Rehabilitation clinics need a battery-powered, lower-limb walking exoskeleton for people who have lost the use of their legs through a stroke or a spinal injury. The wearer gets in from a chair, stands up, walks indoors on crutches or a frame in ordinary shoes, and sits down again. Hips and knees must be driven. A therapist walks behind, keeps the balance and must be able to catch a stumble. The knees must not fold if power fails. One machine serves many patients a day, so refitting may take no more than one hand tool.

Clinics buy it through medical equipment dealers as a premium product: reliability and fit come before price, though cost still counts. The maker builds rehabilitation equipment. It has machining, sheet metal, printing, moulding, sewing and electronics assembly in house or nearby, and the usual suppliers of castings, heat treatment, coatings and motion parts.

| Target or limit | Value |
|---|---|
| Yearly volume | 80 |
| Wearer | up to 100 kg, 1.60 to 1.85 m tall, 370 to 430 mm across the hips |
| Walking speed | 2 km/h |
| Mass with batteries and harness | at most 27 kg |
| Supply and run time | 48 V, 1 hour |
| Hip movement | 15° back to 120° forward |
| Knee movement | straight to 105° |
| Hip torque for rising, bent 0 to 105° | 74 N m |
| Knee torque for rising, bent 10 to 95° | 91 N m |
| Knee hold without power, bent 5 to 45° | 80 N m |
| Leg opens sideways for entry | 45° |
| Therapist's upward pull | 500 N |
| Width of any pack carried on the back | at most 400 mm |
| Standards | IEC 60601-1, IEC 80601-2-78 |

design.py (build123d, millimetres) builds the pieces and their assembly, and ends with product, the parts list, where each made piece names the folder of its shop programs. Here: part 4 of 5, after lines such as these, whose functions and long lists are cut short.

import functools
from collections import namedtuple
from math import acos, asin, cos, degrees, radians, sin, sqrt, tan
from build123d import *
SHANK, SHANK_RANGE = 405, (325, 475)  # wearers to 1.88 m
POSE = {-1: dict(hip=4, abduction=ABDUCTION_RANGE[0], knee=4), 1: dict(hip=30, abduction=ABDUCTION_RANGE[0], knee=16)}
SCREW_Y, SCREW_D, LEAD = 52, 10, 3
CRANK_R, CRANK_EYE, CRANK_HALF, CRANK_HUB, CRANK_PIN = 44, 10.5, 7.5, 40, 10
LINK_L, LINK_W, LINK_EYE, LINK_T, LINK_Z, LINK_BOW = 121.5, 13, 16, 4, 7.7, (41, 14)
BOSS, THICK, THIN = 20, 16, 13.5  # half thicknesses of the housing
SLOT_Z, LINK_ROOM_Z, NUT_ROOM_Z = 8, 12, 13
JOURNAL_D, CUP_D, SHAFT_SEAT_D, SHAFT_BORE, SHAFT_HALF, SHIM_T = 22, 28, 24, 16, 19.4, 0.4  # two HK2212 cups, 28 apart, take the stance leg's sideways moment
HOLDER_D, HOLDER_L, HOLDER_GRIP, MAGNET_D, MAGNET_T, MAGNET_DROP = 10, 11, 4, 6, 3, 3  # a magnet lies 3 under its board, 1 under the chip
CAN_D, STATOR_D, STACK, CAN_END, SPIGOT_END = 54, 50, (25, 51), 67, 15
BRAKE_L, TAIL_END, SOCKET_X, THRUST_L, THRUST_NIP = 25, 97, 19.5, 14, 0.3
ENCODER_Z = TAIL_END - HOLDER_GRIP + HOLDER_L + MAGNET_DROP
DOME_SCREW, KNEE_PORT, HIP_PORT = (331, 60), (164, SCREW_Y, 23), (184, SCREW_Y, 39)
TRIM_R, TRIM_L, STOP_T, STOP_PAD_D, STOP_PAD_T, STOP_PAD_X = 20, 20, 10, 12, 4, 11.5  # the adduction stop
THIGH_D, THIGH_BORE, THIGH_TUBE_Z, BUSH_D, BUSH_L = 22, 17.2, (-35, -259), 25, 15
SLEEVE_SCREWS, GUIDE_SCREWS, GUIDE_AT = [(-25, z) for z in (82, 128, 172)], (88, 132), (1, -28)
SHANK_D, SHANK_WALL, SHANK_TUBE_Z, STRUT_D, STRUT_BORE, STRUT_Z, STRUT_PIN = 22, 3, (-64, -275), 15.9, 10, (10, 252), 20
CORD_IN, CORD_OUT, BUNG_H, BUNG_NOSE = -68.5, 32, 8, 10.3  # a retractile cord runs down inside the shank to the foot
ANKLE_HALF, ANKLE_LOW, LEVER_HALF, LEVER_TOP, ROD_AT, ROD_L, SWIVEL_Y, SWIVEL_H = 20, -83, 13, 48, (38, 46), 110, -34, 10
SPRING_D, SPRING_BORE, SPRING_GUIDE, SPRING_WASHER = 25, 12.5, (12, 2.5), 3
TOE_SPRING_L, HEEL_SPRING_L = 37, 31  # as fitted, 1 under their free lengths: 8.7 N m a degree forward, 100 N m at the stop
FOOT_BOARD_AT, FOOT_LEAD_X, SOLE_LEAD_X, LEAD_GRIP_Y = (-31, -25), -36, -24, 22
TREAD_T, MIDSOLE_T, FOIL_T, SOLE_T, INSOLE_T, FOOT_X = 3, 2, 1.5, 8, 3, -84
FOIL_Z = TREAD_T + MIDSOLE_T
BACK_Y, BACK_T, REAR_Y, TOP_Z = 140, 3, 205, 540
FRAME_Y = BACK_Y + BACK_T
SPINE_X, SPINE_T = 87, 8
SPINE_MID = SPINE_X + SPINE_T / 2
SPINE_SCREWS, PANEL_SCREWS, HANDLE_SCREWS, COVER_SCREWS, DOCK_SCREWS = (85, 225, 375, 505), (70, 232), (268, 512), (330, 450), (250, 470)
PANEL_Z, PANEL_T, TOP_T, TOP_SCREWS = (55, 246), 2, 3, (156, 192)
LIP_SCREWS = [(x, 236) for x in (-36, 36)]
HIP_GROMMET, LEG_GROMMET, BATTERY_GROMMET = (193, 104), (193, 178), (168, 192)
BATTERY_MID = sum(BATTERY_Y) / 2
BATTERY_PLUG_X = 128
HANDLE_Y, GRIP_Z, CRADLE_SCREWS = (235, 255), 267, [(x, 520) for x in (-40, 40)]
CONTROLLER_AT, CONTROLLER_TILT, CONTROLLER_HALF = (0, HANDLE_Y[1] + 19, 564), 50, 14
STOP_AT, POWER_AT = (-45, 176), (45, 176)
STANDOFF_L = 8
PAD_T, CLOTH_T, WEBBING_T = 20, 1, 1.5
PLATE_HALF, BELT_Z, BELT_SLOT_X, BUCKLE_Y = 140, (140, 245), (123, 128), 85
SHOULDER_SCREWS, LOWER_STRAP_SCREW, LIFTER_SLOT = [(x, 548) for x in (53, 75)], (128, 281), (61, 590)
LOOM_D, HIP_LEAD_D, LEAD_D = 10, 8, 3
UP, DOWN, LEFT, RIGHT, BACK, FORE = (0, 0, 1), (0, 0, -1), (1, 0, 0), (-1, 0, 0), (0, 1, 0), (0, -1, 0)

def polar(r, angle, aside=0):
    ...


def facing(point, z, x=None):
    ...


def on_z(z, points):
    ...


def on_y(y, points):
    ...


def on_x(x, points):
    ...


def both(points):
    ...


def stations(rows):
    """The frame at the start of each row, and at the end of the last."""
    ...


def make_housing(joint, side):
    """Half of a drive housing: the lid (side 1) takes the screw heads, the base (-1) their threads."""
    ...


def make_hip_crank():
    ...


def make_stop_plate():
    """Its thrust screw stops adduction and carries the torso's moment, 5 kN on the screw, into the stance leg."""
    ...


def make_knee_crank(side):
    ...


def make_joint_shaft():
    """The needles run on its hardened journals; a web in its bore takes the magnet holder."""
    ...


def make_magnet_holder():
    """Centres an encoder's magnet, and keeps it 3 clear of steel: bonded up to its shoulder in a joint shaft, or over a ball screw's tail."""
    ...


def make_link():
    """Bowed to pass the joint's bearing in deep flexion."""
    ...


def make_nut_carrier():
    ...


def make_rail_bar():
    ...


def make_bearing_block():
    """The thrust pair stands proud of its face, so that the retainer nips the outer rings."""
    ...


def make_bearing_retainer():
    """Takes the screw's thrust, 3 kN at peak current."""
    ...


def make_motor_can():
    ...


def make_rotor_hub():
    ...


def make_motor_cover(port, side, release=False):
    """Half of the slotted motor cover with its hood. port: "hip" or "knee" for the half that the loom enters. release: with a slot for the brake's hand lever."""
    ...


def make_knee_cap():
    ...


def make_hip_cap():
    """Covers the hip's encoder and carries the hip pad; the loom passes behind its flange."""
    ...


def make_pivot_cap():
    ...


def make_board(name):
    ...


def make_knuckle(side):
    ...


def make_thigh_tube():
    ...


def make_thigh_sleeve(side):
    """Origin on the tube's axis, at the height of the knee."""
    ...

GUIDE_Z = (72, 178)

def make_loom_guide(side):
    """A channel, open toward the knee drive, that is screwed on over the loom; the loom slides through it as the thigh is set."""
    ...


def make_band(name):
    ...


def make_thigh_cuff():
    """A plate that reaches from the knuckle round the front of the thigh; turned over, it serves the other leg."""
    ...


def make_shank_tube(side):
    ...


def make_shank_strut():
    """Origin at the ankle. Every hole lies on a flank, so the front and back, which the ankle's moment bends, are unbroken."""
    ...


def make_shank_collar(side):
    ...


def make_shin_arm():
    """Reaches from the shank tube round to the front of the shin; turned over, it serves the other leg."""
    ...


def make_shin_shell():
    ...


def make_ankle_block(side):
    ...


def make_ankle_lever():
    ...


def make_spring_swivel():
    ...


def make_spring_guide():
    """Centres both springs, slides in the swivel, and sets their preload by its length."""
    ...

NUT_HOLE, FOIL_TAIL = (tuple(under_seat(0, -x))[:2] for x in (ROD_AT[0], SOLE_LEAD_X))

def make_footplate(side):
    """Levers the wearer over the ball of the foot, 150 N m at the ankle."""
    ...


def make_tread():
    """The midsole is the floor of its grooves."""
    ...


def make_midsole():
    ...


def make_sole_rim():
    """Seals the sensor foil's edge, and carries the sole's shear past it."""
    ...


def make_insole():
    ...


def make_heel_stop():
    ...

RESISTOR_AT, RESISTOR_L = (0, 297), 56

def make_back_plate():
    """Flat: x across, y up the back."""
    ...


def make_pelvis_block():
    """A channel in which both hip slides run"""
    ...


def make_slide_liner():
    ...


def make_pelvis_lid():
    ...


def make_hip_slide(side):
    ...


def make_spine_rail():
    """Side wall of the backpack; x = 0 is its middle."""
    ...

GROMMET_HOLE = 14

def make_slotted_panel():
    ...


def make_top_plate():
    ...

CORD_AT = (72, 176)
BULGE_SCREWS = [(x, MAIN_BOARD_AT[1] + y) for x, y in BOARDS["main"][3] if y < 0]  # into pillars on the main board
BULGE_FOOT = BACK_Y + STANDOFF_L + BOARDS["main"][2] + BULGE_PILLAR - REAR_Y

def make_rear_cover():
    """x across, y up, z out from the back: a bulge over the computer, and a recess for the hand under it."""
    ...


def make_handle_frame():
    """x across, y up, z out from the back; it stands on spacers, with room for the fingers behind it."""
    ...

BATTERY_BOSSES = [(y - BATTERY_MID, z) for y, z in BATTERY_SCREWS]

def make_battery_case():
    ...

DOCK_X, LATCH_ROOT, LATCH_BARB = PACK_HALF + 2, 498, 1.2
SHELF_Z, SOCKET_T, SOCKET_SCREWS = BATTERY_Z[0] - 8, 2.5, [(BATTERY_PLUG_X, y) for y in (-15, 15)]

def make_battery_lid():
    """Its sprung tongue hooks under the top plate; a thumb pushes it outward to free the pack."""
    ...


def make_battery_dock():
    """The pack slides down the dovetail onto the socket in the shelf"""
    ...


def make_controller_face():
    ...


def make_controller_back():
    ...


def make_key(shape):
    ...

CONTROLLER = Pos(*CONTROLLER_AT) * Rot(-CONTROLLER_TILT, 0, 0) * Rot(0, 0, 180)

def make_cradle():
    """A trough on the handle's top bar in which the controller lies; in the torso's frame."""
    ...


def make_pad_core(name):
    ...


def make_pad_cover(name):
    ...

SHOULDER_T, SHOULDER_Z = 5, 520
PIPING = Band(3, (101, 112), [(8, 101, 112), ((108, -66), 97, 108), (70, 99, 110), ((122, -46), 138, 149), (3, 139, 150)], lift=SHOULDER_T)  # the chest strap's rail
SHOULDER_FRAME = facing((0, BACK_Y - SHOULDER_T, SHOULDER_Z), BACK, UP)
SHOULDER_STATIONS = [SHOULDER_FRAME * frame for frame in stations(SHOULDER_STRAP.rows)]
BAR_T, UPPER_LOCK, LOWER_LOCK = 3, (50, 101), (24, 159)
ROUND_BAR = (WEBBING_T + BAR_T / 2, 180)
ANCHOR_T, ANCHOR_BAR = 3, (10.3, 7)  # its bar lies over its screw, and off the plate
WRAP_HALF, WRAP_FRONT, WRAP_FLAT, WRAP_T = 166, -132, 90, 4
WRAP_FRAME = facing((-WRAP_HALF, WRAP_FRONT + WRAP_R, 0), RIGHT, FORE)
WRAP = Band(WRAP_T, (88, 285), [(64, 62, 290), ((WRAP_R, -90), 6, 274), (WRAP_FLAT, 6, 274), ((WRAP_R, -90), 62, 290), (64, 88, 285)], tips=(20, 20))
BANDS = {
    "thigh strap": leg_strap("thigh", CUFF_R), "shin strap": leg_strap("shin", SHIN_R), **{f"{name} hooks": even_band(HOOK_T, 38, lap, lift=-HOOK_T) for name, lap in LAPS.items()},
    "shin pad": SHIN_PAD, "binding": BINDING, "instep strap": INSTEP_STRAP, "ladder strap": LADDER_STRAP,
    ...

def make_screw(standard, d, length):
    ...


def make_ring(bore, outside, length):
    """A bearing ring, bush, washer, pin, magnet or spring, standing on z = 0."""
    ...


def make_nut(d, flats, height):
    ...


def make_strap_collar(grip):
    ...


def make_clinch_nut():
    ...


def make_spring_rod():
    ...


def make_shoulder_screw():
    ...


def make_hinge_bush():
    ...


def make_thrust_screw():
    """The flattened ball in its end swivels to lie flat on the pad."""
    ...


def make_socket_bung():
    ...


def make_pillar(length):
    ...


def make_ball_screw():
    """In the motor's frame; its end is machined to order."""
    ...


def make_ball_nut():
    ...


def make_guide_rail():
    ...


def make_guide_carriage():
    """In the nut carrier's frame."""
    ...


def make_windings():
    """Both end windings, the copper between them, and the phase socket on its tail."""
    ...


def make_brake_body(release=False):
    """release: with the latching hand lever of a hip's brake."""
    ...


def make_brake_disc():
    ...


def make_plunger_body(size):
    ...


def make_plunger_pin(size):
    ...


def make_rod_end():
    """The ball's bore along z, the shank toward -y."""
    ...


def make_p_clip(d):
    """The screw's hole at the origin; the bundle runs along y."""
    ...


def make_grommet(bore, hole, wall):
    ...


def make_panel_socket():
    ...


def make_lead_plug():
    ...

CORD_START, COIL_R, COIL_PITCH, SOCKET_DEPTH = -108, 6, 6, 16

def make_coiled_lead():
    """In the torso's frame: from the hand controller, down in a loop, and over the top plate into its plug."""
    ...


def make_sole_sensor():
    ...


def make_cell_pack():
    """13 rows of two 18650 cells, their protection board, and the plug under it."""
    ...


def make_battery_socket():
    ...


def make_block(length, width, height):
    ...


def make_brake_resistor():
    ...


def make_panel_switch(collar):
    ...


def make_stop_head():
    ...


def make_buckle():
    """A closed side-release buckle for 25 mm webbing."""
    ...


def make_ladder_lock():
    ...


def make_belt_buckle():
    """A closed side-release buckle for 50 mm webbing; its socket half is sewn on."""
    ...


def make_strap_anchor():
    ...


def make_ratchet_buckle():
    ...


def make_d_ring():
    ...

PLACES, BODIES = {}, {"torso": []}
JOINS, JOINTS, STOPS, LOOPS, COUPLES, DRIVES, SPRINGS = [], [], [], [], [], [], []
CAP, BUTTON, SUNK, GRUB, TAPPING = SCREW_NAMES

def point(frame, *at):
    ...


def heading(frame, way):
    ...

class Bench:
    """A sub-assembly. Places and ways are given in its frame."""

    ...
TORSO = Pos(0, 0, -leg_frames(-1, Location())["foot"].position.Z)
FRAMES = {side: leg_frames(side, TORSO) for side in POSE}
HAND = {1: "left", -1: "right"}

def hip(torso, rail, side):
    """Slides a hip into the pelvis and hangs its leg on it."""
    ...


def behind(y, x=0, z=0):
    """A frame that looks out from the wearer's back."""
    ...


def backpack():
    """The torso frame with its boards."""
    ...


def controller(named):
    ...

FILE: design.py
def close_backpack(torso, named):
    docks = {}
    for side in HAND:
        docked = torso.at(TORSO * Pos(0, BATTERY_MID, 0) * Rot(0, 0, 90 - 90 * side))
        docked.put("Battery dock", way=LEFT)
        docked.screws(SUNK, 5, 12, [(DOCK_X + 4.5, 0, z) for z in DOCK_SCREWS], LEFT)
        named["socket", side] = docked.put("Battery socket", way=DOWN)
        docked.screws(TAPPING, 2.9, 9.5, on_z(SHELF_Z - SOCKET_T, SOCKET_SCREWS), DOWN)
        docks[side] = docked
    rear = torso.at(TORSO * behind(REAR_Y))
    rear.put("Rear cover")
    rear.put("Slotted panel")
    rear.screws(TAPPING, 2.9, 9.5, on_z(PANEL_T, LIP_SCREWS))
    rear.screws(BUTTON, 4, 10, on_z(PANEL_T, both([(SPINE_MID, z) for z in PANEL_SCREWS + COVER_SCREWS])))
    rear.screws(BUTTON, 3, 6, on_z(BULGE_FOOT + 2, BULGE_SCREWS))
    rear.put("Handle spacer", *[Pos(*p) for p in both([(SPINE_MID, z) for z in HANDLE_SCREWS])])
    named["handle"] = rear.put("Handle frame")
    rear.screws(CAP, 5, 50, on_z(HANDLE_Y[1] - REAR_Y - 11, both([(SPINE_MID, z) for z in HANDLE_SCREWS])))
    cradle = torso.put("Cradle", way=BACK)
    torso.screws(BUTTON, 4, 12, on_y(HANDLE_Y[1] + 4, CRADLE_SCREWS), BACK)
    torso.at(TORSO * CONTROLLER).fit(controller(named))
    JOINS.append([named["controller back"], cradle, "rests"])
    torso.put("Controller plug", Pos(*CORD_AT, TOP_Z + TOP_T), travel=12, join=("press", named["inlet"], named["cord"]))  # it latches in the socket, and its collet grips the lead
    for side, docked in docks.items():
        pack = Bench(f"{HAND[side]} battery", docked.frame, "torso")
        lid = pack.put("Battery lid")
        pack.put("Cell pack", way=LEFT, join=("glue", lid))
        pack.put("Battery case", way=LEFT, travel=80)
        pack.screws(TAPPING, 2.9, 9.5, on_x(DOCK_X + 4.2, BATTERY_BOSSES), RIGHT)
        docked.fit(pack, UP, 330)
        JOINS.append([lid, named["top"], "snap"])


def harness(torso, named):
    """Pads and straps."""
    def adjusted(place, adjuster_name, cloth, name, band):
        """An adjuster sewn to cloth, and the webbing that is threaded through it; its other end is a sewn loop, captive round a bar."""
        on, rows = torso.at(TORSO * place), BANDS[band].rows
        on.put(adjuster_name, travel=15, join=("sew", cloth))
        on.put(name, stations(rows)[[step for step, *_ in rows].index(ROUND_BAR) + 1].inverse(), in_place="threaded")

    plate, straps, rails = named["plate"], {}, []
    for side, hand in HAND.items():
        straps[side] = torso.put(f"Shoulder strap {hand}", SHOULDER_FRAME, way=FORE)
        torso.anchor(4, 10, [(side * x, BACK_Y, z) for x, z in SHOULDER_SCREWS], FORE)
        rails.append(torso.put(f"Strap piping {hand}", SHOULDER_STATIONS[3] * Pos(-PIPING.rows[0][0], 0, 0), way=(0, -1, 0.5), join=("sew", straps[side])))
        anchored = torso.at(TORSO * facing((side * LOWER_STRAP_SCREW[0], BACK_Y, LOWER_STRAP_SCREW[1]), FORE, UP))
        anchored.put("Strap anchor")
        anchored.screws(BUTTON, 4, 8, [(0, 0, ANCHOR_T)])
        upper, lower = (SHOULDER_STATIONS[k] * Pos(x, side * y, SHOULDER_T) for k, (x, y) in ((2, UPPER_LOCK), (6, LOWER_LOCK)))
        adjusted(upper * Rot(0, 0, 180), "Ladder lock", straps[side], f"Load lifter {hand}", f"{hand} lifter")
        adjusted(lower, "Ladder lock", straps[side], f"Lower strap {hand}", f"{hand} lower strap")
    chest = torso.at(TORSO * SHOULDER_STATIONS[4] * Pos(56, 0, SHOULDER_T + PIPING.t))
    long_end = chest.put("Long chest strap", Pos(0, -107) * Rot(0, 0, 90), join=("sew", rails[1]))
    short_end = chest.put("Short chest strap", Pos(0, 107) * Rot(0, 0, -90), join=("sew", rails[0]))
    chest.put("Chest buckle", Pos(0, 35, WEBBING_T) * Rot(0, 0, -90), join=("sew", long_end, short_end))
    chest.put("Strap tail", Pos(-12, -16, WEBBING_T), join=("sew", long_end))
    for name, x, z in (("Back", 0, 0), ("Lumbar", 0, 0), ("Side", -88, 305), ("Side", 88, 305)):
        padded = torso.at(TORSO * facing((x, BACK_Y, z), FORE, LEFT))
        padded.put(f"{name} pad cover", join=("glue", padded.put(f"{name} pad foam", join=("glue", plate))))
    torso.put("Seat flap", facing((0, BACK_Y, -30), FORE, DOWN), way=FORE, join=("glue", plate))
    under = torso.put("Abdominal pad", WRAP_FRAME * Pos(-WRAP.rows[0][0], 0, 0), way=FORE)
    for x, z in both([(WRAP_HALF + WRAP_T, z) for z in BELT_Z]):
        flank = facing((x, 0, z), (x, 0, 0), BACK)
        tab = torso.put("Buckle tab", flank, way=(x, 0, 0), join=("sew", under))
        adjusted(flank * Pos(BUCKLE_Y, 0, WEBBING_T), "Belt buckle", tab, "Torso belt", "belt")
    for name in ("Rising strap", "Falling strap"):
        under = torso.put(name, WRAP_FRAME * Pos(-6, 0, 0), way=FORE, travel=140, join=("sew", under))  # one end of each is sewn, the other holds by hook and loop
    torso.put("D ring", *[facing((x, WRAP_FRONT - WRAP_T - 2 * WEBBING_T, z), FORE, RIGHT) for x, z in ((14, 194), (-20, 186))], way=FORE, join=("sew", under))


ROBOT, PACK = backpack()
LEGS = {side: hip(ROBOT, PACK["rail", side], side) for side in HAND}
close_backpack(ROBOT, PACK)
harness(ROBOT, PACK)


# ---- Wiring
# VBAT   48 V, 30 A peak: both packs, each behind a 12 A fuse and diodes on the power board (harnesses "battery").
# VBUS   48 V: VBAT behind the main switch, which closes over 4 ms. Its gate current runs through the stop button's first contact
#        and the brake resistor's thermal switch. To the four servo boards ("supply", 7 A each behind 10 A fuses).
#        From 58 V a comparator that lives on VBUS itself lays the brake resistor on it, behind 8 A: 490 W.
# VBRAKE 48 V, 0.17 A: VBUS behind 0.5 A on each servo board.
# +12VL  12 V, 0.5 A: a converter behind the power button; to the main board and on to the servo boards with CAN ("bus").
# SAFE   12 V: +12VL behind the stop button's second contact, in the same bus. It feeds every gate driver and brake driver, so
#        the bridges open and all four brakes close whatever the motors feed back.
# +5V    made on each board: encoders and foot boards from the servo boards, hand controller from the main board.
# Each servo board drives its motor at J2, reads the motor's encoder and lifts the brake at J5, and reads joint encoder
# and foot at J6. The "hip lead" reaches the hip's motor; the "leg loom" reaches all else on that side. Every sensor has a
# screened cable of its own, whose drain wire is crimped with its GND core at the servo board.
HARNESSES = []
ENCODER = [("+5V", "red"), ("GND", "black"), ("MA>A", "yellow"), ("MB>B", "green"), ("MPWM>PWM", "white")]
BUS = [("+12VL", "red"), ("GND", "black"), ("CANH", "yellow"), ("CANL", "green"), ("SAFE", "orange")]
FOOT = [("+5V", "red"), ("GND", "black"), ("TOE", "blue"), ("HEEL", "grey")]
SERIAL = [("+5V", "red"), ("GND", "black"), ("TX", "white"), ("RX", "blue")]
FINE, SIGNAL, POWER = "AWG28 PTFE", "AWG26 silicone", "AWG16 silicone"
SCREENED_D = {3: 2.4, 4: 2.6, 5: 2.8}  # by the number of PTFE cores


def by_hand(side, left, right):
    return left if side > 0 else right


def socket(board, ref, **more):
    return {"board": board, "ref": ref, **more}


def terminal(on, by, frame, at, out, **more):
    return {"on": on, "by": by, "at": point(frame, *at), "out": heading(frame, out), **{k: heading(frame, v) if k == "row" else v for k, v in more.items()}}


def breakout(frame, at, along):
    return {"at": point(frame, *at), "along": heading(frame, along)}


def led(frame, *points):
    return [point(frame, *p) for p in points]


def cores(nets, a, b, size, amps=0.05, pins=None, other_pins=None):
    pins, other_pins = pins or range(1, 9), other_pins or range(1, 9)
    return [[net, f"{a}.{i}", f"{b}.{j}", f"{size} {colour}", amps] for (net, colour), i, j in zip(nets, pins, other_pins)]


def screened(nets, a, b, pins=range(1, 9), other_pins=range(1, 9)):
    return {"kind": f"{len(nets)}x0.08 screened robot cable", "d": SCREENED_D[len(nets)], "from": a, "to": b, "cores": [[net, str(i), str(j), colour, 0.05] for (net, colour), i, j in zip(nets, pins, other_pins)]}


def jumper(name, after, a, b, way, nets, size, amps=0.05, cover="twisted", holds=None, **pins):
    """A harness with two ends."""
    HARNESSES.append({"name": name, "after": after, "ends": {"a": a, "b": b}, "holds": holds or {}, "runs": [{"via": ["a", *way, "b"], **({"cover": cover} if cover else {})}],
                      "wires": cores(nets, "a", "b", size, amps, **pins)})


def motor_wiring(named, servo, side):
    """Ends, wires and points along the can that the hip's and the knee's motors have alike."""
    motor = named["motor"]
    ends = {"drive": socket(servo, "J2"), "aux": socket(servo, "J5"), "encoder": socket(named["motor encoder"], "J1"),
            "motor": terminal(named["windings"], "MR30", motor, (side * SOCKET_X, 0, 0.5), DOWN, row=BACK),
            "brake": terminal(named["brake"], "lead", motor, (side * 10, 10, CAN_END + BRAKE_L), UP)}
    wires = cores([("U", "brown"), ("V", "black"), ("W", "grey")], "drive", "motor", POWER, 7, pins=(3, 1, 2))
    wires += cores([("VBRAKE", "orange"), ("BRAKE", "violet")], "aux", "brake", FINE, 0.17, pins=(6, 7))
    return ends, wires, led(motor, (side * 18.5, 13, -14), (side * 19, 21.6, 4), (side * 19, 21.6, 34), (side * 18.5, 22, 64))


def hip_lead(side):
    named = LEGS[side][0]
    frame, motor = named["frame"], named["motor"]
    ends, wires, along_can = motor_wiring(named, PACK["hip", side], side)
    holds = {"bay": breakout(TORSO, (side * 76, *HIP_GROMMET), LEFT), "grommet": named["grommet"],
             "can": {"by": "tape", "on": named["can"], "at": along_can[2], "along": heading(motor, UP)}, "port": {"by": named["port"], "after": named["port"], **breakout(frame, (*HIP_PORT[:2], side * (HIP_PORT[2] - 2)), UP)},
             "tail": breakout(motor, (side * 17, 21, 76), UP)}
    runs = [["drive", by_hand(side, 43, 51), "bay"], ["aux", by_hand(side, 65, 90), "bay"],
            {"via": ["bay", 15, "grommet", 175, *led(TORSO, (side * 138, 212, 98)), "port"], "cover": "braid"},
            ["port", 31, "motor"], ["port", 85, *along_can[:2], "can", 44, along_can[3], "tail"],
            ["tail", 38, *led(motor, (side * 16, 17, 98)), "brake"], ["tail", 52, *led(motor, (side * 11, 23, 97), (side * 2, 14, ENCODER_Z + 2)), "encoder"]]
    HARNESSES.append({"name": f"{HAND[side]} hip lead", "after": named["last"], "ends": ends, "holds": holds, "runs": runs, "wires": wires, "cables": [screened(ENCODER, "aux", "encoder")]})


def leg_loom(side):
    (above, named), f = LEGS[side], FRAMES[side]
    knee, motor, servo = named["frame"], named["motor"], PACK["knee", side]
    ends, wires, along_can = motor_wiring(named, servo, side)
    ends.update({"limb": socket(servo, "J6"), "pelvis": socket(PACK["hip", side], "J6"),
                 "hip": socket(above["joint encoder"], "J1"), "knee": socket(named["joint encoder"], "J1"),
                 "foot": terminal(named["upper bung"], "M5 4", f["shank"], (0, BUNG_NOSE, CORD_IN), BACK)})
    angle = [("+5V", "red"), ("GND", "black"), ("JPWM>PWM", "white")]
    cables = [screened(ENCODER, "aux", "encoder"), screened(angle, "pelvis", "hip", other_pins=(1, 2, 5)), screened(angle, "limb", "knee", other_pins=(1, 2, 5)), screened(FOOT, "limb", "foot", pins=range(4, 8))]
    past = lambda hold, run: {"at": [round(a + run * b, 3) for a, b in zip(hold["at"], hold["along"])], "along": hold["along"]}
    holds = {"bay": breakout(TORSO, (side * 76, *LEG_GROMMET), LEFT), "grommet": named["grommet"],
             "hip clip": above["clip"], "hip fork": past(above["clip"], -side * 12), "thigh clip": named["thigh clip"],
             "knee clip": named["clip"], "knee fork": past(named["clip"], side * 10), "hood": breakout(knee, (KNEE_PORT[0] + 14, SCREW_Y, side * 22), LEFT),
             "tail": breakout(motor, (side * 17, 21, 76), UP), "cap fork": breakout(knee, (72, 31, side * 18.5), LEFT),
             "step": {"by": "glue", "on": named[side], **breakout(knee, (100, 31, side * 16.5), LEFT)}, "lead clip": named["lead clip"]}
    braided = lambda *via: {"via": list(via), "cover": "braid"}
    guide = led(f["sleeve"], *[(side * GUIDE_AT[0], GUIDE_AT[1], z) for z in (GUIDE_Z[1], sum(GUIDE_Z) / 2, GUIDE_Z[0])])
    loop = led(knee, (28, 20, side * 42), (0, 56, side * 74), (42, 90, side * 70), (88, 86, side * 36))
    runs = [["drive", by_hand(side, 45, 53), "bay"], ["aux", by_hand(side, 50, 80), "bay"], ["limb", 70, "bay"], ["pelvis", 150, "bay"],
            braided("bay", 15, "grommet", 262, *led(TORSO, (side * 150, 182, 168), (side * 184, 146, 128)), "hip clip", 12, "hip fork"),
            braided("hip fork", 100, *led(above["frame"], (30, 8, side * (BOSS + 2))), "hip"),
            braided("hip fork", 302, *led(above["frame"], *[(*polar(42, a), side * 21) for a in (-75, -115, -150)]), *led(f["thigh"], (-side * 17, -48, 0)), "thigh clip", 545, *guide, *loop, "knee clip", 10, "knee fork", 53, "hood"),
            ["hood", 28, "motor"], ["hood", 125, *along_can, "tail"], ["tail", 38, *led(motor, (side * 16, 17, 98)), "brake"], ["tail", 52, *led(motor, (side * 11, 23, 97), (side * 2, 14, ENCODER_Z + 2)), "encoder"],
            braided("knee fork", 95, *led(knee, (150, 48, side * 19), (134, 31, side * 17)), "step", 29, "cap fork", 47, "lead clip", 185, *led(knee, (0, -58, side * 19)), "foot"),
            braided("cap fork", 85, *led(knee, (30, 8, side * (BOSS + 2))), "knee")]
    HARNESSES.append({"name": f"{HAND[side]} leg loom", "after": above["last"], "ends": ends, "holds": holds, "runs": runs, "wires": wires, "cables": cables})


def side_wiring(side):
    hand, named, f, last = HAND[side], LEGS[side][1], FRAMES[side], PACK["socket", -1]
    hip_lead(side)
    leg_loom(side)
    jumper(f"{hand} ankle tail", f"@{hand} ankle lever", socket(named["foot board"], "J1", fitted_in_place=True), terminal(named["lower bung"], "lead", f["strut"], (-side * STRUT_BORE / 2, 0, CORD_OUT), (-side, 0, 0)),
           [28, "grip", 88, *led(f["ankle"], (-33, 44, side * 8), (-19, 46, side * 24), (-4, 36, side * 26))], FOOT, FINE, cover="braid",
           holds={"grip": {"by": named["lead grip"], **breakout(f["ankle"], (FOOT_LEAD_X, LEAD_GRIP_Y, 0), BACK)}})
    jumper(f"{hand} sole tail", named["foot board"], socket(named["foot board"], "J2"), terminal(named["sole sensor"], "lead", f["foot"], (side * FOIL_TAIL[0], FOIL_TAIL[1], FOIL_Z + FOIL_T), UP, after=named["sole sensor"]), [49, *led(f["ankle"], (SOLE_LEAD_X, ANKLE_LOW + 10, 0))],
           [("ZTOE", "blue"), ("+5V", "red"), ("ZHEEL", "grey")], FINE, cover="shrink")
    inlet, outlets, bus = {1: (1, (3, 4), "J2"), -1: (2, (6, 5), "J3")}[side]
    # The right dock is the left one turned about, and its poles turn with it: either pack fits either side.
    jumper(f"{hand} battery", last, terminal(PACK["socket", side], "solder", TORSO, (side * BATTERY_PLUG_X, BATTERY_MID, SHELF_Z - SOCKET_T), DOWN, row=(0, side, 0), pitch=8), socket(PACK["power"], f"J{inlet}", fitted_in_place=True, keyed="red sleeve"),
           [50, "grommet", 80, *led(TORSO, (side * 72, 168, 212)), "wall", 150, *led(TORSO, (side * 76, 186, 362))], [("GND", "black"), (f"PACK{inlet}", "red")], POWER, 8, cover="braid",
           holds={"grommet": PACK["grommet", side], "wall": {"by": "tape", "on": PACK["rail", side], **breakout(TORSO, (side * (SPINE_X - 3.5), 162, 256), UP)}})
    for kind, outlet, length, way in zip(("knee", "hip"), outlets, (145, 255), ([(side * 44, 176, 330), (side * 42, 176, 270)], [(side * 12, 176, 330), (side * 8, 176, 260), (side * 12, 184, 180)])):
        jumper(f"{hand} {kind} supply", last, socket(PACK["power"], f"J{outlet}", keyed="all four outlets are alike"), socket(PACK[kind, side], "J1", keyed="label"), [length, *led(TORSO, *way)], [("GND", "black"), (f"OUT{outlet}>VBUS", "red")], POWER, 7)
    lines = [(f"{net}{hand[0].upper()}>{net}" if "CAN" in net else net, colour) for net, colour in BUS]
    jumper(f"{hand} knee bus", last, socket(PACK["main"], bus, keyed="label"), socket(PACK["knee", side], "J3", keyed="label"), [185, *led(TORSO, (side * 27, 174, 420), (side * 28, 172, 350)), "plate", 62], lines, SIGNAL, 0.2,
           holds={"plate": {"by": "tape", "on": PACK["plate"], **breakout(TORSO, (side * 34, FRAME_Y + 1.6, 282), UP)}})
    jumper(f"{hand} hip bus", last, socket(PACK["knee", side], "J4", keyed="label"), socket(PACK["hip", side], "J3", keyed="label"), [40], BUS, SIGNAL, 0.1)


def torso_wiring():
    last, power, main = PACK["socket", -1], PACK["power"], PACK["main"]
    jumper("main board", last, socket(power, "J10"), socket(main, "J1"), [50], BUS[:2] + [("ENABLE", "white"), BUS[4], ("VSENSE", "grey")], SIGNAL, 0.5)
    for name, at, ref, nets in (("Stop button", STOP_AT, "J8", [("STOP1", "brown"), ("STOP2", "white"), BUS[0], BUS[4]]), ("Power button", POWER_AT, "J9", [("KEY1", "red"), ("KEY2", "white")])):
        jumper(name.lower(), last, terminal(PACK[name], "solder", TORSO, (*at, TOP_Z + TOP_T - 28), DOWN, row=LEFT, pitch=12 / len(nets)), socket(power, ref), [115, *led(TORSO, (1.25 * at[0], 178, 450))], nets, "AWG24", 0.2)
    tail = lambda x: terminal(PACK["resistor"], "lead", TORSO, (x, FRAME_Y + 10, RESISTOR_AT[1] + RESISTOR_L / 2), UP)
    jumper("brake resistor", last, tail(0), socket(power, "J7"), [70, *led(TORSO, (0, 176, 346))], [("VDUMP", "red"), ("DUMPED", "white")], "AWG18 silicone", 3.8)
    jumper("thermal switch", last, tail(16), socket(power, "J11"), [115, *led(TORSO, (24, 170, 350), (26, 178, 400))], [("STOP2", "white"), ("COOL", "blue")], "AWG24", 0.01)
    jumper("controller port", last, terminal(PACK["inlet"], "solder", TORSO, (*CORD_AT, TOP_Z + TOP_T - SOCKET_DEPTH), DOWN, row=BACK, pitch=2.2), socket(main, "J4"), [95], SERIAL, SIGNAL, 0.1)
    jumper("controller lead", PACK["cord"], terminal(PACK["cord"], "lead", TORSO * CONTROLLER, (CORD_START, 0, 0), LEFT), socket(PACK["keypad"], "J1"), [160, *led(TORSO * CONTROLLER, (-40, 4, -6))], SERIAL, FINE, 0.1)
    jumper("display", PACK["cord"], terminal(PACK["display"], "solder", TORSO * CONTROLLER, (0, -8, CONTROLLER_HALF - 10), DOWN, row=BACK, pitch=2.54), socket(PACK["keypad"], "J2"), [50],
           SERIAL[:2] + [("SCL", "yellow"), ("SDA", "green")], FINE, cover=None)


for each in HAND:
    side_wiring(each)
torso_wiring()


PARTS = {}


def placed(name, part):
    PARTS[name] = part
    return [Part(part.wrapped.Moved(place.wrapped)) for place in PLACES[name]]


def tapped(name):
    return [{"male": False, "d": h.d, "pitch": h.pitch, "from": list(h.at), "to": list(h.at + h.along * h.depth)} for h in PARTS[name].holes if h.kind == "tap"]


def male(d, pitch, start, end):
    return [{"male": True, "d": d, "pitch": pitch, "from": [0, 0, start], "to": [0, 0, end]}]


def depth(body):
    """How many joints lie between a body and the torso."""
    return next((1 + depth(j["on"]) for j in JOINTS if j["moves"] == body), 0)


def gait(left, right, seconds):
    move = {f"{hand} {name}": 0 for hand in HAND.values() for name in ("abduction", "thigh rotation", "hip width")}
    for side, angles in ((1, left), (-1, right)):
        move.update({f"{HAND[side]} {kind}": angle - POSE[side].get(kind, 0) for kind, angle in zip(("hip", "knee", "ankle"), angles)})
    return {"move": move, "seconds": seconds}


HEEL_STRIKE, STANCE, TOE_OFF, SWING, SEATED = (26, 2, -5), (4, 4, 0), (-12, 6, 8), (14, 62, 0), (88, 88, 0)


if __name__ == "__main__":
    assembly = Compound(children=[
        *placed("Hip housing lid", make_housing("hip", 1)),  # Hip housing lid
        *placed("Hip housing base", make_housing("hip", -1)),  # Hip housing base
        *placed("Knee housing lid", make_housing("knee", 1)),  # Knee housing lid
        *placed("Knee housing base", make_housing("knee", -1)),  # Knee housing base
        *placed("Hip crank", make_hip_crank()),  # Hip crank
        *placed("Knee crank left", make_knee_crank(1)),  # Knee crank left
        *placed("Knee crank right", make_knee_crank(-1)),  # Knee crank right
        *placed("Joint shaft", make_joint_shaft()),  # Joint shaft
        *placed("Magnet holder", make_magnet_holder()),  # Magnet holder
        *placed("Link", make_link()),  # Link
        *placed("Nut carrier", make_nut_carrier()),  # Nut carrier
        *placed("Rail bar", make_rail_bar()),  # Rail bar
        *placed("Bearing block", make_bearing_block()),  # Bearing block
        *placed("Bearing retainer", make_bearing_retainer()),  # Bearing retainer
        *placed("Motor can", make_motor_can()),  # Motor can
        *placed("Rotor hub", make_rotor_hub()),  # Rotor hub
        *placed("Hip motor cover left", make_motor_cover("hip", 1)),  # Hip motor cover left
        *placed("Hip motor cover right", make_motor_cover("hip", -1)),  # Hip motor cover right
        *placed("Knee motor cover left", make_motor_cover("knee", 1)),  # Knee motor cover left
        *placed("Knee motor cover right", make_motor_cover("knee", -1)),  # Knee motor cover right
        *placed("Plain motor cover left", make_motor_cover("", -1)),  # Plain motor cover left
        *placed("Plain motor cover right", make_motor_cover("", 1)),  # Plain motor cover right
        *placed("Release motor cover left", make_motor_cover("", -1, True)),  # Release motor cover left
        *placed("Release motor cover right", make_motor_cover("", 1, True)),  # Release motor cover right
        *placed("Knee cap", make_knee_cap()),  # Knee cap
        *placed("Hip cap", make_hip_cap()),  # Hip cap
        *placed("Pivot cap", make_pivot_cap()),  # Pivot cap
        *placed("Adduction stop", make_stop_plate()),  # Adduction stop
        *placed("Knuckle left", make_knuckle(1)),  # Knuckle left
        *placed("Knuckle right", make_knuckle(-1)),  # Knuckle right
        *placed("Thigh tube", make_thigh_tube()),  # Thigh tube
        *placed("Thigh sleeve left", make_thigh_sleeve(1)),  # Thigh sleeve left
        *placed("Thigh sleeve right", make_thigh_sleeve(-1)),  # Thigh sleeve right
        *placed("Loom guide left", make_loom_guide(1)),  # Loom guide left
        *placed("Loom guide right", make_loom_guide(-1)),  # Loom guide right
        *placed("Thigh cuff", make_thigh_cuff()),  # Thigh cuff
        *placed("Shank tube left", make_shank_tube(1)),  # Shank tube left
        *placed("Shank tube right", make_shank_tube(-1)),  # Shank tube right
        *placed("Shank strut", make_shank_strut()),  # Shank strut
        *placed("Shank collar left", make_shank_collar(1)),  # Shank collar left
        *placed("Shank collar right", make_shank_collar(-1)),  # Shank collar right
        *placed("Shin arm", make_shin_arm()),  # Shin arm
        *placed("Shin shell", make_shin_shell()),  # Shin shell
        *placed("Shin pad", make_band("shin pad")),  # Shin pad
        *placed("Ankle block lid", make_ankle_block(1)),  # Ankle block lid
        *placed("Ankle block base", make_ankle_block(-1)),  # Ankle block base
        *placed("Ankle lever", make_ankle_lever()),  # Ankle lever
        *placed("Spring swivel", make_spring_swivel()),  # Spring swivel
        *placed("Spring guide", make_spring_guide()),  # Spring guide
        *placed("Footplate left", make_footplate(1)),  # Footplate left
        *placed("Footplate right", make_footplate(-1)),  # Footplate right
        *placed("Tread", make_tread()),  # Tread
        *placed("Midsole", make_midsole()),  # Midsole
        *placed("Sole rim", make_sole_rim()),  # Sole rim
        *placed("Insole", make_insole()),  # Insole
        *placed("Heel stop", make_heel_stop()),  # Heel stop
        *placed("Shoe binding", make_band("binding")),  # Shoe binding
        *placed("Back plate", make_back_plate()),  # Back plate
        *placed("Pelvis block", make_pelvis_block()),  # Pelvis block
        *placed("Slide liner", make_slide_liner()),  # Slide liner
        *placed("Pelvis lid", make_pelvis_lid()),  # Pelvis lid
        *placed("Hip slide left", make_hip_slide(1)),  # Hip slide left
        *placed("Hip slide right", make_hip_slide(-1)),  # Hip slide right
        *placed("Spine rail", make_spine_rail()),  # Spine rail
        *placed("Slotted panel", make_slotted_panel()),  # Slotted panel
        *placed("Top plate", make_top_plate()),  # Top plate
        *placed("Rear cover", make_rear_cover()),  # Rear cover
        *placed("Handle frame", make_handle_frame()),  # Handle frame
        *placed("Battery case", make_battery_case()),  # Battery case
        *placed("Battery lid", make_battery_lid()),  # Battery lid
        *placed("Battery dock", make_battery_dock()),  # Battery dock
        *placed("Controller face", make_controller_face()),  # Controller face
        *placed("Controller back", make_controller_back()),  # Controller back
        *placed("Cradle", make_cradle()),  # Cradle
        *placed("Arrow key", make_key("arrow")),  # Arrow key
        *placed("Side key", make_key("side")),  # Side key
        *placed("Enter key", make_key("round")),  # Enter key
        *placed("Menu key", make_key("round")),  # Menu key
        *placed("Action key", make_key("round")),  # Action key
        *placed("Back pad foam", make_pad_core("back")),  # Back pad foam
        *placed("Lumbar pad foam", make_pad_core("lumbar")),  # Lumbar pad foam
        *placed("Side pad foam", make_pad_core("side")),  # Side pad foam
        *placed("Hip pad foam", make_pad_core("hip")),  # Hip pad foam
        *placed("Back pad cover", make_pad_cover("back")),  # Back pad cover
        *placed("Lumbar pad cover", make_pad_cover("lumbar")),  # Lumbar pad cover
        *placed("Side pad cover", make_pad_cover("side")),  # Side pad cover
        *placed("Hip pad cover", make_pad_cover("hip")),  # Hip pad cover
        *placed("Thigh strap", make_band("thigh strap")),  # Thigh strap
        *placed("Shin strap", make_band("shin strap")),  # Shin strap
        *placed("Instep strap", make_band("instep strap")),  # Instep strap
        *placed("Rising strap", make_band("rising strap")),  # Rising strap
        *placed("Falling strap", make_band("falling strap")),  # Falling strap
        *placed("Long chest strap", make_band("long chest strap")),  # Long chest strap
        *placed("Short chest strap", make_band("short chest strap")),  # Short chest strap
        *placed("Shoulder strap left", make_band("left shoulder strap")),  # Shoulder strap left
        *placed("Shoulder strap right", make_band("right shoulder strap")),  # Shoulder strap right
        *placed("Strap piping left", make_band("left piping")),  # Strap piping left
        *placed("Strap piping right", make_band("right piping")),  # Strap piping right
        *placed("Lower strap left", make_band("left lower strap")),  # Lower strap left
        *placed("Lower strap right", make_band("right lower strap")),  # Lower strap right
        *placed("Load lifter left", make_band("left lifter")),  # Load lifter left
        *placed("Load lifter right", make_band("right lifter")),  # Load lifter right
        *placed("Abdominal pad", make_band("abdominal pad")),  # Abdominal pad
        *placed("Torso belt", make_band("belt")),  # Torso belt
        *placed("Buckle tab", make_band("buckle tab")),  # Buckle tab
        *placed("Strap tail", make_band("strap tail")),  # Strap tail
        *placed("Seat flap", make_band("seat flap")),  # Seat flap
        *placed("Servo board", make_board("servo")),  # Servo board
        *placed("Power board", make_board("power")),  # Power board
        *placed("Main board", make_board("main")),  # Main board
        *placed("Encoder board", make_board("encoder")),  # Encoder board
        *placed("Foot board", make_board("foot")),  # Foot board
        *placed("Keypad board", make_board("keypad")),  # Keypad board
        *placed("Ball screw", make_ball_screw()),  # Ball screw
        *placed("Ball nut", make_ball_nut()),  # Ball nut
        *placed("Guide rail", make_guide_rail()),  # Guide rail
        *placed("Guide carriage", make_guide_carriage()),  # Guide carriage
        *placed("Motor stator", make_ring(38, STATOR_D, STACK[1] - STACK[0])),  # Motor stator
        *placed("Motor windings", make_windings()),  # Motor windings
        *placed("Motor rotor", make_ring(26, 33.8, STACK[1] - STACK[0])),  # Motor rotor
        *placed("Brake body", make_brake_body()),  # Brake body
        *placed("Brake disc", make_brake_disc()),  # Brake disc
        *placed("Hip brake body", make_brake_body(True)),  # Hip brake body
        *placed("Hip brake disc", make_brake_disc()),  # Hip brake disc
        *placed("Thrust pair outer ring", make_ring(13.1, 22, 14)),  # Thrust pair outer ring
        *placed("Thrust pair inner ring", make_ring(8, 13, 14)),  # Thrust pair inner ring
        *placed("Tail bearing outer ring", make_ring(9, 15, 5)),  # Tail bearing outer ring
        *placed("Tail bearing inner ring", make_ring(6, 8.9, 5)),  # Tail bearing inner ring
        *placed("Joint bearing", make_ring(JOURNAL_D + 0.03, CUP_D, BOSS - SLOT_Z)),  # Joint bearing
        *placed("Thrust shim", make_ring(JOURNAL_D + 0.2, 35, SHIM_T)),  # Thrust shim
        *placed("Crank bearing", make_ring(CRANK_PIN + 0.03, 14, 2 * CRANK_HALF)),  # Crank bearing
        *placed("Link bush", make_ring(8, 10, LINK_T)),  # Link bush
        *placed("Pivot bush", make_ring(10.04, 12, 20)),  # Pivot bush
        *placed("Hinge bush", make_hinge_bush()),  # Hinge bush
        *placed("Slide bush", make_ring(THIGH_D + 0.06, BUSH_D, BUSH_L)),  # Slide bush
        *placed("Crank pin", make_ring(0, CRANK_PIN, 22)),  # Crank pin
        *placed("Hinge screw", make_shoulder_screw()),  # Hinge screw
        *placed("Thrust screw", make_thrust_screw()),  # Thrust screw
        *placed("Stop pad", make_ring(0, STOP_PAD_D, STOP_PAD_T)),  # Stop pad
        *placed("Dowel 4x26", make_ring(0, 4, 26)),  # Dowel 4x26
        *placed("Dowel 5x26", make_ring(0, 5, 26)),  # Dowel 5x26
        *placed("Dowel 6x26", make_ring(0, 6, 26)),  # Dowel 6x26
        *placed("Dowel 10x40", make_ring(0, 10, 40)),  # Dowel 10x40
        *placed("Encoder magnet", make_ring(0, MAGNET_D, MAGNET_T)),  # Encoder magnet
        *placed("Lock nut M8", make_nut(8, 13, 4)),  # Lock nut M8
        *placed("Lock nut M6", make_nut(6, 10, 7)),  # Lock nut M6
        *placed("Lock nut M10", make_nut(10, 16, 11.4)),  # Lock nut M10
        *placed("Thin nut M6", make_nut(6, 10, 3)),  # Thin nut M6
        *placed("Thin nut M10", make_nut(10, 16, 5)),  # Thin nut M10
        *placed("Panel nut", make_nut(16, 19, 3)),  # Panel nut
        *placed("Pillar M3x15", make_pillar(15)),  # Pillar M3x15
        *placed("Pillar M3x60", make_pillar(60)),  # Pillar M3x60
        *placed("Standoff", make_ring(3, 4.2, STANDOFF_L)),  # Standoff
        *placed("Clinch nut", make_clinch_nut()),  # Clinch nut
        *placed("Strap collar 1.5", make_strap_collar(1.5)),  # Strap collar 1.5
        *placed("Strap collar 3", make_strap_collar(3)),  # Strap collar 3
        *placed("Strap collar 4", make_strap_collar(4)),  # Strap collar 4
        *placed("Board spacer", make_ring(3.2, 6, 3)),  # Board spacer
        *placed("Handle spacer", make_ring(5.3, 13, HANDLE_Y[0] - REAR_Y)),  # Handle spacer
        *placed("Spring rod", make_spring_rod()),  # Spring rod
        *placed("Spring washer", make_ring(6.4, SPRING_D, SPRING_WASHER)),  # Spring washer
        *placed("Toe spring", make_ring(SPRING_BORE, SPRING_D, TOE_SPRING_L)),  # Toe spring
        *placed("Heel spring", make_ring(SPRING_BORE, SPRING_D, HEEL_SPRING_L)),  # Heel spring
        *placed("Rod end", make_rod_end()),  # Rod end
        *placed("Plunger body", make_plunger_body("Plunger")),  # Plunger body
        *placed("Long plunger body", make_plunger_body("Long plunger")),  # Long plunger body
        *placed("Stout plunger body", make_plunger_body("Stout plunger")),  # Stout plunger body
        *placed("Plunger pin", make_plunger_pin("Plunger")),  # Plunger pin
        *placed("Long plunger pin", make_plunger_pin("Long plunger")),  # Long plunger pin
        *placed("Stout plunger pin", make_plunger_pin("Stout plunger")),  # Stout plunger pin
        *placed("Loom clip", make_p_clip(LOOM_D)),  # Loom clip
        *placed("Lead clip", make_p_clip(LEAD_D)),  # Lead clip
        *placed("Lead grommet", make_grommet(7, GROMMET_HOLE, SPINE_T)),  # Lead grommet
        *placed("Hip grommet", make_grommet(HIP_LEAD_D, GROMMET_HOLE, SPINE_T)),  # Hip grommet
        *placed("Loom grommet", make_grommet(LOOM_D, GROMMET_HOLE, SPINE_T)),  # Loom grommet
        *placed("Controller socket", make_panel_socket()),  # Controller socket
        *placed("Controller plug", make_lead_plug()),  # Controller plug
        *placed("Socket nut", make_nut(12, 14, 3)),  # Socket nut
        *placed("Lead bush", make_ring(3.8, 5.2, LEVER_HALF - STRUT_BORE / 2)),  # Lead bush
        *placed("Lead grip", make_ring(2.5, 4.5, 8)),  # Lead grip
        *placed("Tube plug", make_ring(0, THIGH_BORE + 0.4, 8)),  # Tube plug
        *placed("Shank cord", make_ring(4.6, 9, SHANK + CORD_IN - CORD_OUT - BUNG_H)),  # Shank cord
        *placed("Upper cord bung", make_socket_bung()),  # Upper cord bung
        *placed("Lower cord bung", make_ring(0, STRUT_BORE, BUNG_H)),  # Lower cord bung

        *placed("Coiled lead", make_coiled_lead()),  # Coiled lead
        *placed("Sole sensor", make_sole_sensor()),  # Sole sensor
        *placed("Cell pack", make_cell_pack()),  # Cell pack
        *placed("Battery socket", make_battery_socket()),  # Battery socket
        *placed("Brake resistor", make_brake_resistor()),  # Brake resistor
        *placed("Key switch", make_block(5.1, 5.1, 2.6)),  # Key switch
        *placed("Display", make_block(116, 42, 8)),  # Display
        *placed("Stop button body", make_panel_switch(5)),  # Stop button body
        *placed("Stop button head", make_stop_head()),  # Stop button head
        *placed("Power button body", make_panel_switch(2)),  # Power button body
        *placed("Power button head", make_ring(0, 7.9, 5)),  # Power button head
        *placed("Chest buckle", make_buckle()),  # Chest buckle
        *placed("Ladder lock", make_ladder_lock()),  # Ladder lock
        *placed("Belt buckle", make_belt_buckle()),  # Belt buckle
        *placed("Strap anchor", make_strap_anchor()),  # Strap anchor
        *placed("Thigh hook tape", make_band("thigh hooks")),  # Thigh hook tape
        *placed("Shin hook tape", make_band("shin hooks")),  # Shin hook tape
        *placed("Ratchet buckle", make_ratchet_buckle()),  # Ratchet buckle
        *placed("Ladder strap", make_band("ladder strap")),  # Ladder strap
        *placed("D ring", make_d_ring()),  # D ring
        *placed("Button screw M3x10", make_screw("ISO7380", 3, 10)),  # Button screw M3x10
        *placed("Button screw M3x5", make_screw("ISO7380", 3, 5)),  # Button screw M3x5
        *placed("Button screw M3x6", make_screw("ISO7380", 3, 6)),  # Button screw M3x6
        *placed("Button screw M3x8", make_screw("ISO7380", 3, 8)),  # Button screw M3x8
        *placed("Button screw M4x10", make_screw("ISO7380", 4, 10)),  # Button screw M4x10
        *placed("Button screw M4x12", make_screw("ISO7380", 4, 12)),  # Button screw M4x12
        *placed("Button screw M4x6", make_screw("ISO7380", 4, 6)),  # Button screw M4x6
        *placed("Button screw M4x8", make_screw("ISO7380", 4, 8)),  # Button screw M4x8
        *placed("Button screw M5x12", make_screw("ISO7380", 5, 12)),  # Button screw M5x12
        *placed("Button screw M5x8", make_screw("ISO7380", 5, 8)),  # Button screw M5x8
        *placed("Cap screw M3x25", make_screw("ISO4762", 3, 25)),  # Cap screw M3x25
        *placed("Cap screw M3x30", make_screw("ISO4762", 3, 30)),  # Cap screw M3x30
        *placed("Cap screw M3x8", make_screw("ISO4762", 3, 8)),  # Cap screw M3x8
        *placed("Cap screw M4x20", make_screw("ISO4762", 4, 20)),  # Cap screw M4x20
        *placed("Cap screw M4x25", make_screw("ISO4762", 4, 25)),  # Cap screw M4x25
        *placed("Cap screw M5x16", make_screw("ISO4762", 5, 16)),  # Cap screw M5x16
        *placed("Cap screw M5x40", make_screw("ISO4762", 5, 40)),  # Cap screw M5x40
        *placed("Cap screw M5x50", make_screw("ISO4762", 5, 50)),  # Cap screw M5x50
        *placed("Cap screw M8x45", make_screw("ISO4762", 8, 45)),  # Cap screw M8x45
        *placed("Countersunk screw M3x10", make_screw("ISO10642", 3, 10)),  # Countersunk screw M3x10
        *placed("Countersunk screw M4x12", make_screw("ISO10642", 4, 12)),  # Countersunk screw M4x12
        *placed("Countersunk screw M5x12", make_screw("ISO10642", 5, 12)),  # Countersunk screw M5x12
        *placed("Countersunk screw M5x16", make_screw("ISO10642", 5, 16)),  # Countersunk screw M5x16
        *placed("Countersunk screw M6x25", make_screw("ISO10642", 6, 25)),  # Countersunk screw M6x25
        *placed("Set screw M3x10", make_screw("ISO4026", 3, 10)),  # Set screw M3x10
        *placed("Set screw M3x4", make_screw("ISO4026", 3, 4)),  # Set screw M3x4
        *placed("Set screw M5x10", make_screw("ISO4026", 5, 10)),  # Set screw M5x10
        *placed("Tapping screw 2.9x9.5", make_screw("TAPPING", 2.9, 9.5)),  # Tapping screw 2.9x9.5
    ])

    pieces = {
        "Hip housing lid": {"folder": "hip_housing_lid", "material": "aluminium 7075-T6", "finish": "#2c2c30 anodised aluminium"},
        "Hip housing base": {"folder": "hip_housing_base", "material": "aluminium 7075-T6", "finish": "#2c2c30 anodised aluminium"},
        "Knee housing lid": {"folder": "knee_housing_lid", "material": "aluminium 7075-T6", "finish": "#2c2c30 anodised aluminium"},
        "Knee housing base": {"folder": "knee_housing_base", "material": "aluminium 7075-T6", "finish": "#2c2c30 anodised aluminium"},
        "Hip crank": {"folder": "hip_crank", "material": "aluminium 7075-T6", "finish": "#2c2c30 anodised aluminium"},
        "Knee crank left": {"folder": "knee_crank_left", "material": "aluminium 7075-T6", "finish": "#2c2c30 anodised aluminium"},
        "Knee crank right": {"folder": "knee_crank_right", "material": "aluminium 7075-T6", "finish": "#2c2c30 anodised aluminium"},
        "Joint shaft": {"folder": "joint_shaft", "material": "bearing steel 100Cr6", "finish": "ground steel"},
        "Magnet holder": {"folder": "magnet_holder", "material": "aluminium 6061-T6", "finish": "aluminium"},
        "Link": {"folder": "link", "material": "wear steel 450 HB", "finish": "blackened steel"},
        "Nut carrier": {"folder": "nut_carrier", "material": "alloy steel 42CrMo4", "finish": "blackened steel"},
        "Rail bar": {"folder": "rail_bar", "material": "aluminium 7075-T6", "finish": "aluminium"},
        "Bearing block": {"folder": "bearing_block", "material": "aluminium 7075-T6", "finish": "aluminium"},
        "Bearing retainer": {"folder": "bearing_retainer", "material": "structural steel S355", "finish": "blackened steel"},
        "Motor can": {"folder": "motor_can", "material": "aluminium 6061-T6", "finish": "aluminium"},
        "Rotor hub": {"folder": "rotor_hub", "material": "aluminium 7075-T6", "finish": "aluminium"},
        "Hip motor cover left": {"folder": "hip_motor_cover_left", "material": "PA12", "finish": "#303236 plastic"},
        "Hip motor cover right": {"folder": "hip_motor_cover_right", "material": "PA12", "finish": "#303236 plastic"},
        "Knee motor cover left": {"folder": "knee_motor_cover_left", "material": "PA12", "finish": "#303236 plastic"},
        "Knee motor cover right": {"folder": "knee_motor_cover_right", "material": "PA12", "finish": "#303236 plastic"},
        "Plain motor cover left": {"folder": "plain_motor_cover_left", "material": "PA12", "finish": "#303236 plastic"},
        "Plain motor cover right": {"folder": "plain_motor_cover_right", "material": "PA12", "finish": "#303236 plastic"},
        "Release motor cover left": {"folder": "release_motor_cover_left", "material": "PA12", "finish": "#303236 plastic"},
        "Release motor cover right": {"folder": "release_motor_cover_right", "material": "PA12", "finish": "#303236 plastic"},
        "Knee cap": {"folder": "knee_cap", "material": "PA12", "finish": "#303236 plastic"},
        "Hip cap": {"folder": "hip_cap", "material": "PA12", "finish": "#303236 plastic"},
        "Pivot cap": {"folder": "pivot_cap", "material": "PA12", "finish": "#303236 plastic"},
        "Adduction stop": {"folder": "adduction_stop", "material": "structural steel S355", "finish": "blackened steel"},
        "Knuckle left": {"folder": "knuckle_left", "material": "aluminium 7075-T6", "finish": "#2c2c30 anodised aluminium"},
        "Knuckle right": {"folder": "knuckle_right", "material": "aluminium 7075-T6", "finish": "#2c2c30 anodised aluminium"},
        "Thigh tube": {"folder": "thigh_tube", "material": "alloy steel 42CrMo4", "finish": "blackened steel"},
        "Thigh sleeve left": {"folder": "thigh_sleeve_left", "material": "aluminium 7075-T6", "finish": "#2c2c30 anodised aluminium"},
        "Thigh sleeve right": {"folder": "thigh_sleeve_right", "material": "aluminium 7075-T6", "finish": "#2c2c30 anodised aluminium"},
        "Loom guide left": {"folder": "loom_guide_left", "material": "PA12", "finish": "#303236 plastic"},
        "Loom guide right": {"folder": "loom_guide_right", "material": "PA12", "finish": "#303236 plastic"},
        "Thigh cuff": {"folder": "thigh_cuff", "material": "aluminium 6061-T6", "finish": "#2c2c30 anodised aluminium"},
        "Shank tube left": {"folder": "shank_tube_left", "material": "aluminium 7075-T6", "finish": "#2c2c30 anodised aluminium"},
        "Shank tube right": {"folder": "shank_tube_right", "material": "aluminium 7075-T6", "finish": "#2c2c30 anodised aluminium"},
        "Shank strut": {"folder": "shank_strut", "material": "alloy steel 42CrMo4", "finish": "blackened steel"},
        "Shank collar left": {"folder": "shank_collar_left", "material": "aluminium 7075-T6", "finish": "#2c2c30 anodised aluminium"},
        "Shank collar right": {"folder": "shank_collar_right", "material": "aluminium 7075-T6", "finish": "#2c2c30 anodised aluminium"},
        "Shin arm": {"folder": "shin_arm", "material": "aluminium 6061-T6", "finish": "#2c2c30 anodised aluminium"},
        "Shin shell": {"folder": "shin_shell", "material": "aluminium 5052-H32", "finish": "#2c2c30 anodised aluminium"},
        "Shin pad": {"folder": "shin_pad", "material": "foam", "finish": "#1c1d20 fabric"},
        "Ankle block lid": {"folder": "ankle_block_lid", "material": "aluminium 7075-T6", "finish": "#2c2c30 anodised aluminium"},
        "Ankle block base": {"folder": "ankle_block_base", "material": "aluminium 7075-T6", "finish": "#2c2c30 anodised aluminium"},
        "Ankle lever": {"folder": "ankle_lever", "material": "aluminium 7075-T6", "finish": "#2c2c30 anodised aluminium"},
        "Spring swivel": {"folder": "spring_swivel", "material": "phosphor bronze", "finish": "bronze"},
        "Spring guide": {"folder": "spring_guide", "material": "stainless steel 304", "finish": "stainless steel"},
        "Footplate left": {"folder": "footplate_left", "material": "aluminium 7075-T6", "finish": "#2c2c30 anodised aluminium"},
        "Footplate right": {"folder": "footplate_right", "material": "aluminium 7075-T6", "finish": "#2c2c30 anodised aluminium"},
        "Tread": {"folder": "tread", "material": "rubber NR", "finish": "black rubber"},
        "Midsole": {"folder": "midsole", "material": "rubber NR", "finish": "#8c2a24 rubber"},
        "Sole rim": {"folder": "sole_rim", "material": "rubber NR", "finish": "black rubber"},
        "Insole": {"folder": "insole", "material": "rubber NR", "finish": "#303032 rubber"},
        "Heel stop": {"folder": "heel_stop", "material": "aluminium 5052-H32", "finish": "#2c2c30 anodised aluminium"},
        "Shoe binding": {"folder": "shoe_binding", "material": "leather", "finish": "#222224 leather"},
        "Back plate": {"folder": "back_plate", "material": "aluminium 6061-T6", "finish": "#2c2c30 anodised aluminium"},
        "Pelvis block": {"folder": "pelvis_block", "material": "aluminium 6061-T6", "finish": "#2c2c30 anodised aluminium"},
        "Slide liner": {"folder": "slide_liner", "material": "acetal (POM)", "finish": "white plastic"},
        "Pelvis lid": {"folder": "pelvis_lid", "material": "aluminium 6061-T6", "finish": "#2c2c30 anodised aluminium"},
        "Hip slide left": {"folder": "hip_slide_left", "material": "aluminium 7075-T6", "finish": "#2c2c30 anodised aluminium"},
        "Hip slide right": {"folder": "hip_slide_right", "material": "aluminium 7075-T6", "finish": "#2c2c30 anodised aluminium"},
        "Spine rail": {"folder": "spine_rail", "material": "aluminium 6061-T6", "finish": "#2c2c30 anodised aluminium"},
        "Slotted panel": {"folder": "slotted_panel", "material": "aluminium 5052-H32", "finish": "#2c2c30 anodised aluminium"},
        "Top plate": {"folder": "top_plate", "material": "aluminium 5052-H32", "finish": "#2c2c30 anodised aluminium"},
        "Rear cover": {"folder": "rear_cover", "material": "PA12", "finish": "#303236 plastic"},
        "Handle frame": {"folder": "handle_frame", "material": "aluminium 6061-T6", "finish": "#2c2c30 anodised aluminium"},
        "Battery case": {"folder": "battery_case", "material": "PA12", "finish": "#3a3c40 plastic"},
        "Battery lid": {"folder": "battery_lid", "material": "PA12", "finish": "#3a3c40 plastic"},
        "Battery dock": {"folder": "battery_dock", "material": "PA12", "finish": "#303236 plastic"},
        "Controller face": {"folder": "controller_face", "material": "PA12", "finish": "#3a3c40 plastic"},
        "Controller back": {"folder": "controller_back", "material": "PA12", "finish": "#3a3c40 plastic"},
        "Cradle": {"folder": "cradle", "material": "PA12", "finish": "#303236 plastic"},
        "Arrow key": {"folder": "arrow_key", "material": "PA12", "finish": "#9aa0a0 plastic"},
        "Side key": {"folder": "side_key", "material": "PA12", "finish": "#e8a040 plastic"},
        "Enter key": {"folder": "round_key", "material": "PA12", "finish": "#20a060 plastic"},
        "Menu key": {"folder": "round_key", "material": "PA12", "finish": "#9aa0a0 plastic"},
        "Action key": {"folder": "round_key", "material": "PA12", "finish": "#e8e020 plastic"},
        "Back pad foam": {"folder": "back_pad_foam", "material": "foam", "finish": "#505050 foam"},
        "Lumbar pad foam": {"folder": "lumbar_pad_foam", "material": "foam", "finish": "#505050 foam"},
        "Side pad foam": {"folder": "side_pad_foam", "material": "foam", "finish": "#505050 foam"},
        "Hip pad foam": {"folder": "hip_pad_foam", "material": "foam", "finish": "#505050 foam"},
        "Back pad cover": {"folder": "back_pad_cover", "material": "fabric", "finish": "#1c1d20 fabric"},
        "Lumbar pad cover": {"folder": "lumbar_pad_cover", "material": "fabric", "finish": "#1c1d20 fabric"},
        "Side pad cover": {"folder": "side_pad_cover", "material": "fabric", "finish": "#1c1d20 fabric"},
        "Hip pad cover": {"folder": "hip_pad_cover", "material": "fabric", "finish": "#1c1d20 fabric"},
        "Thigh strap": {"folder": "thigh_strap", "material": "fabric", "finish": "#2e2e33 fabric"},
        "Shin strap": {"folder": "shin_strap", "material": "fabric", "finish": "#2e2e33 fabric"},
        "Instep strap": {"folder": "instep_strap", "material": "fabric", "finish": "#2e2e33 fabric"},
        "Rising strap": {"folder": "rising_strap", "material": "fabric", "finish": "#2e2e33 fabric"},
        "Falling strap": {"folder": "falling_strap", "material": "fabric", "finish": "#2e2e33 fabric"},
        "Long chest strap": {"folder": "long_chest_strap", "material": "fabric", "finish": "#2e2e33 fabric"},
        "Short chest strap": {"folder": "short_chest_strap", "material": "fabric", "finish": "#2e2e33 fabric"},
        "Shoulder strap left": {"folder": "shoulder_strap_left", "material": "fabric", "finish": "#2e2e33 fabric"},
        "Shoulder strap right": {"folder": "shoulder_strap_right", "material": "fabric", "finish": "#2e2e33 fabric"},
        "Strap piping left": {"folder": "strap_piping_left", "material": "fabric", "finish": "#b01c30 fabric"},
        "Strap piping right": {"folder": "strap_piping_right", "material": "fabric", "finish": "#b01c30 fabric"},
        "Lower strap left": {"folder": "lower_strap_left", "material": "fabric", "finish": "#1c1d20 fabric"},
        "Lower strap right": {"folder": "lower_strap_right", "material": "fabric", "finish": "#1c1d20 fabric"},
        "Load lifter left": {"folder": "load_lifter_left", "material": "fabric", "finish": "#1c1d20 fabric"},
        "Load lifter right": {"folder": "load_lifter_right", "material": "fabric", "finish": "#1c1d20 fabric"},
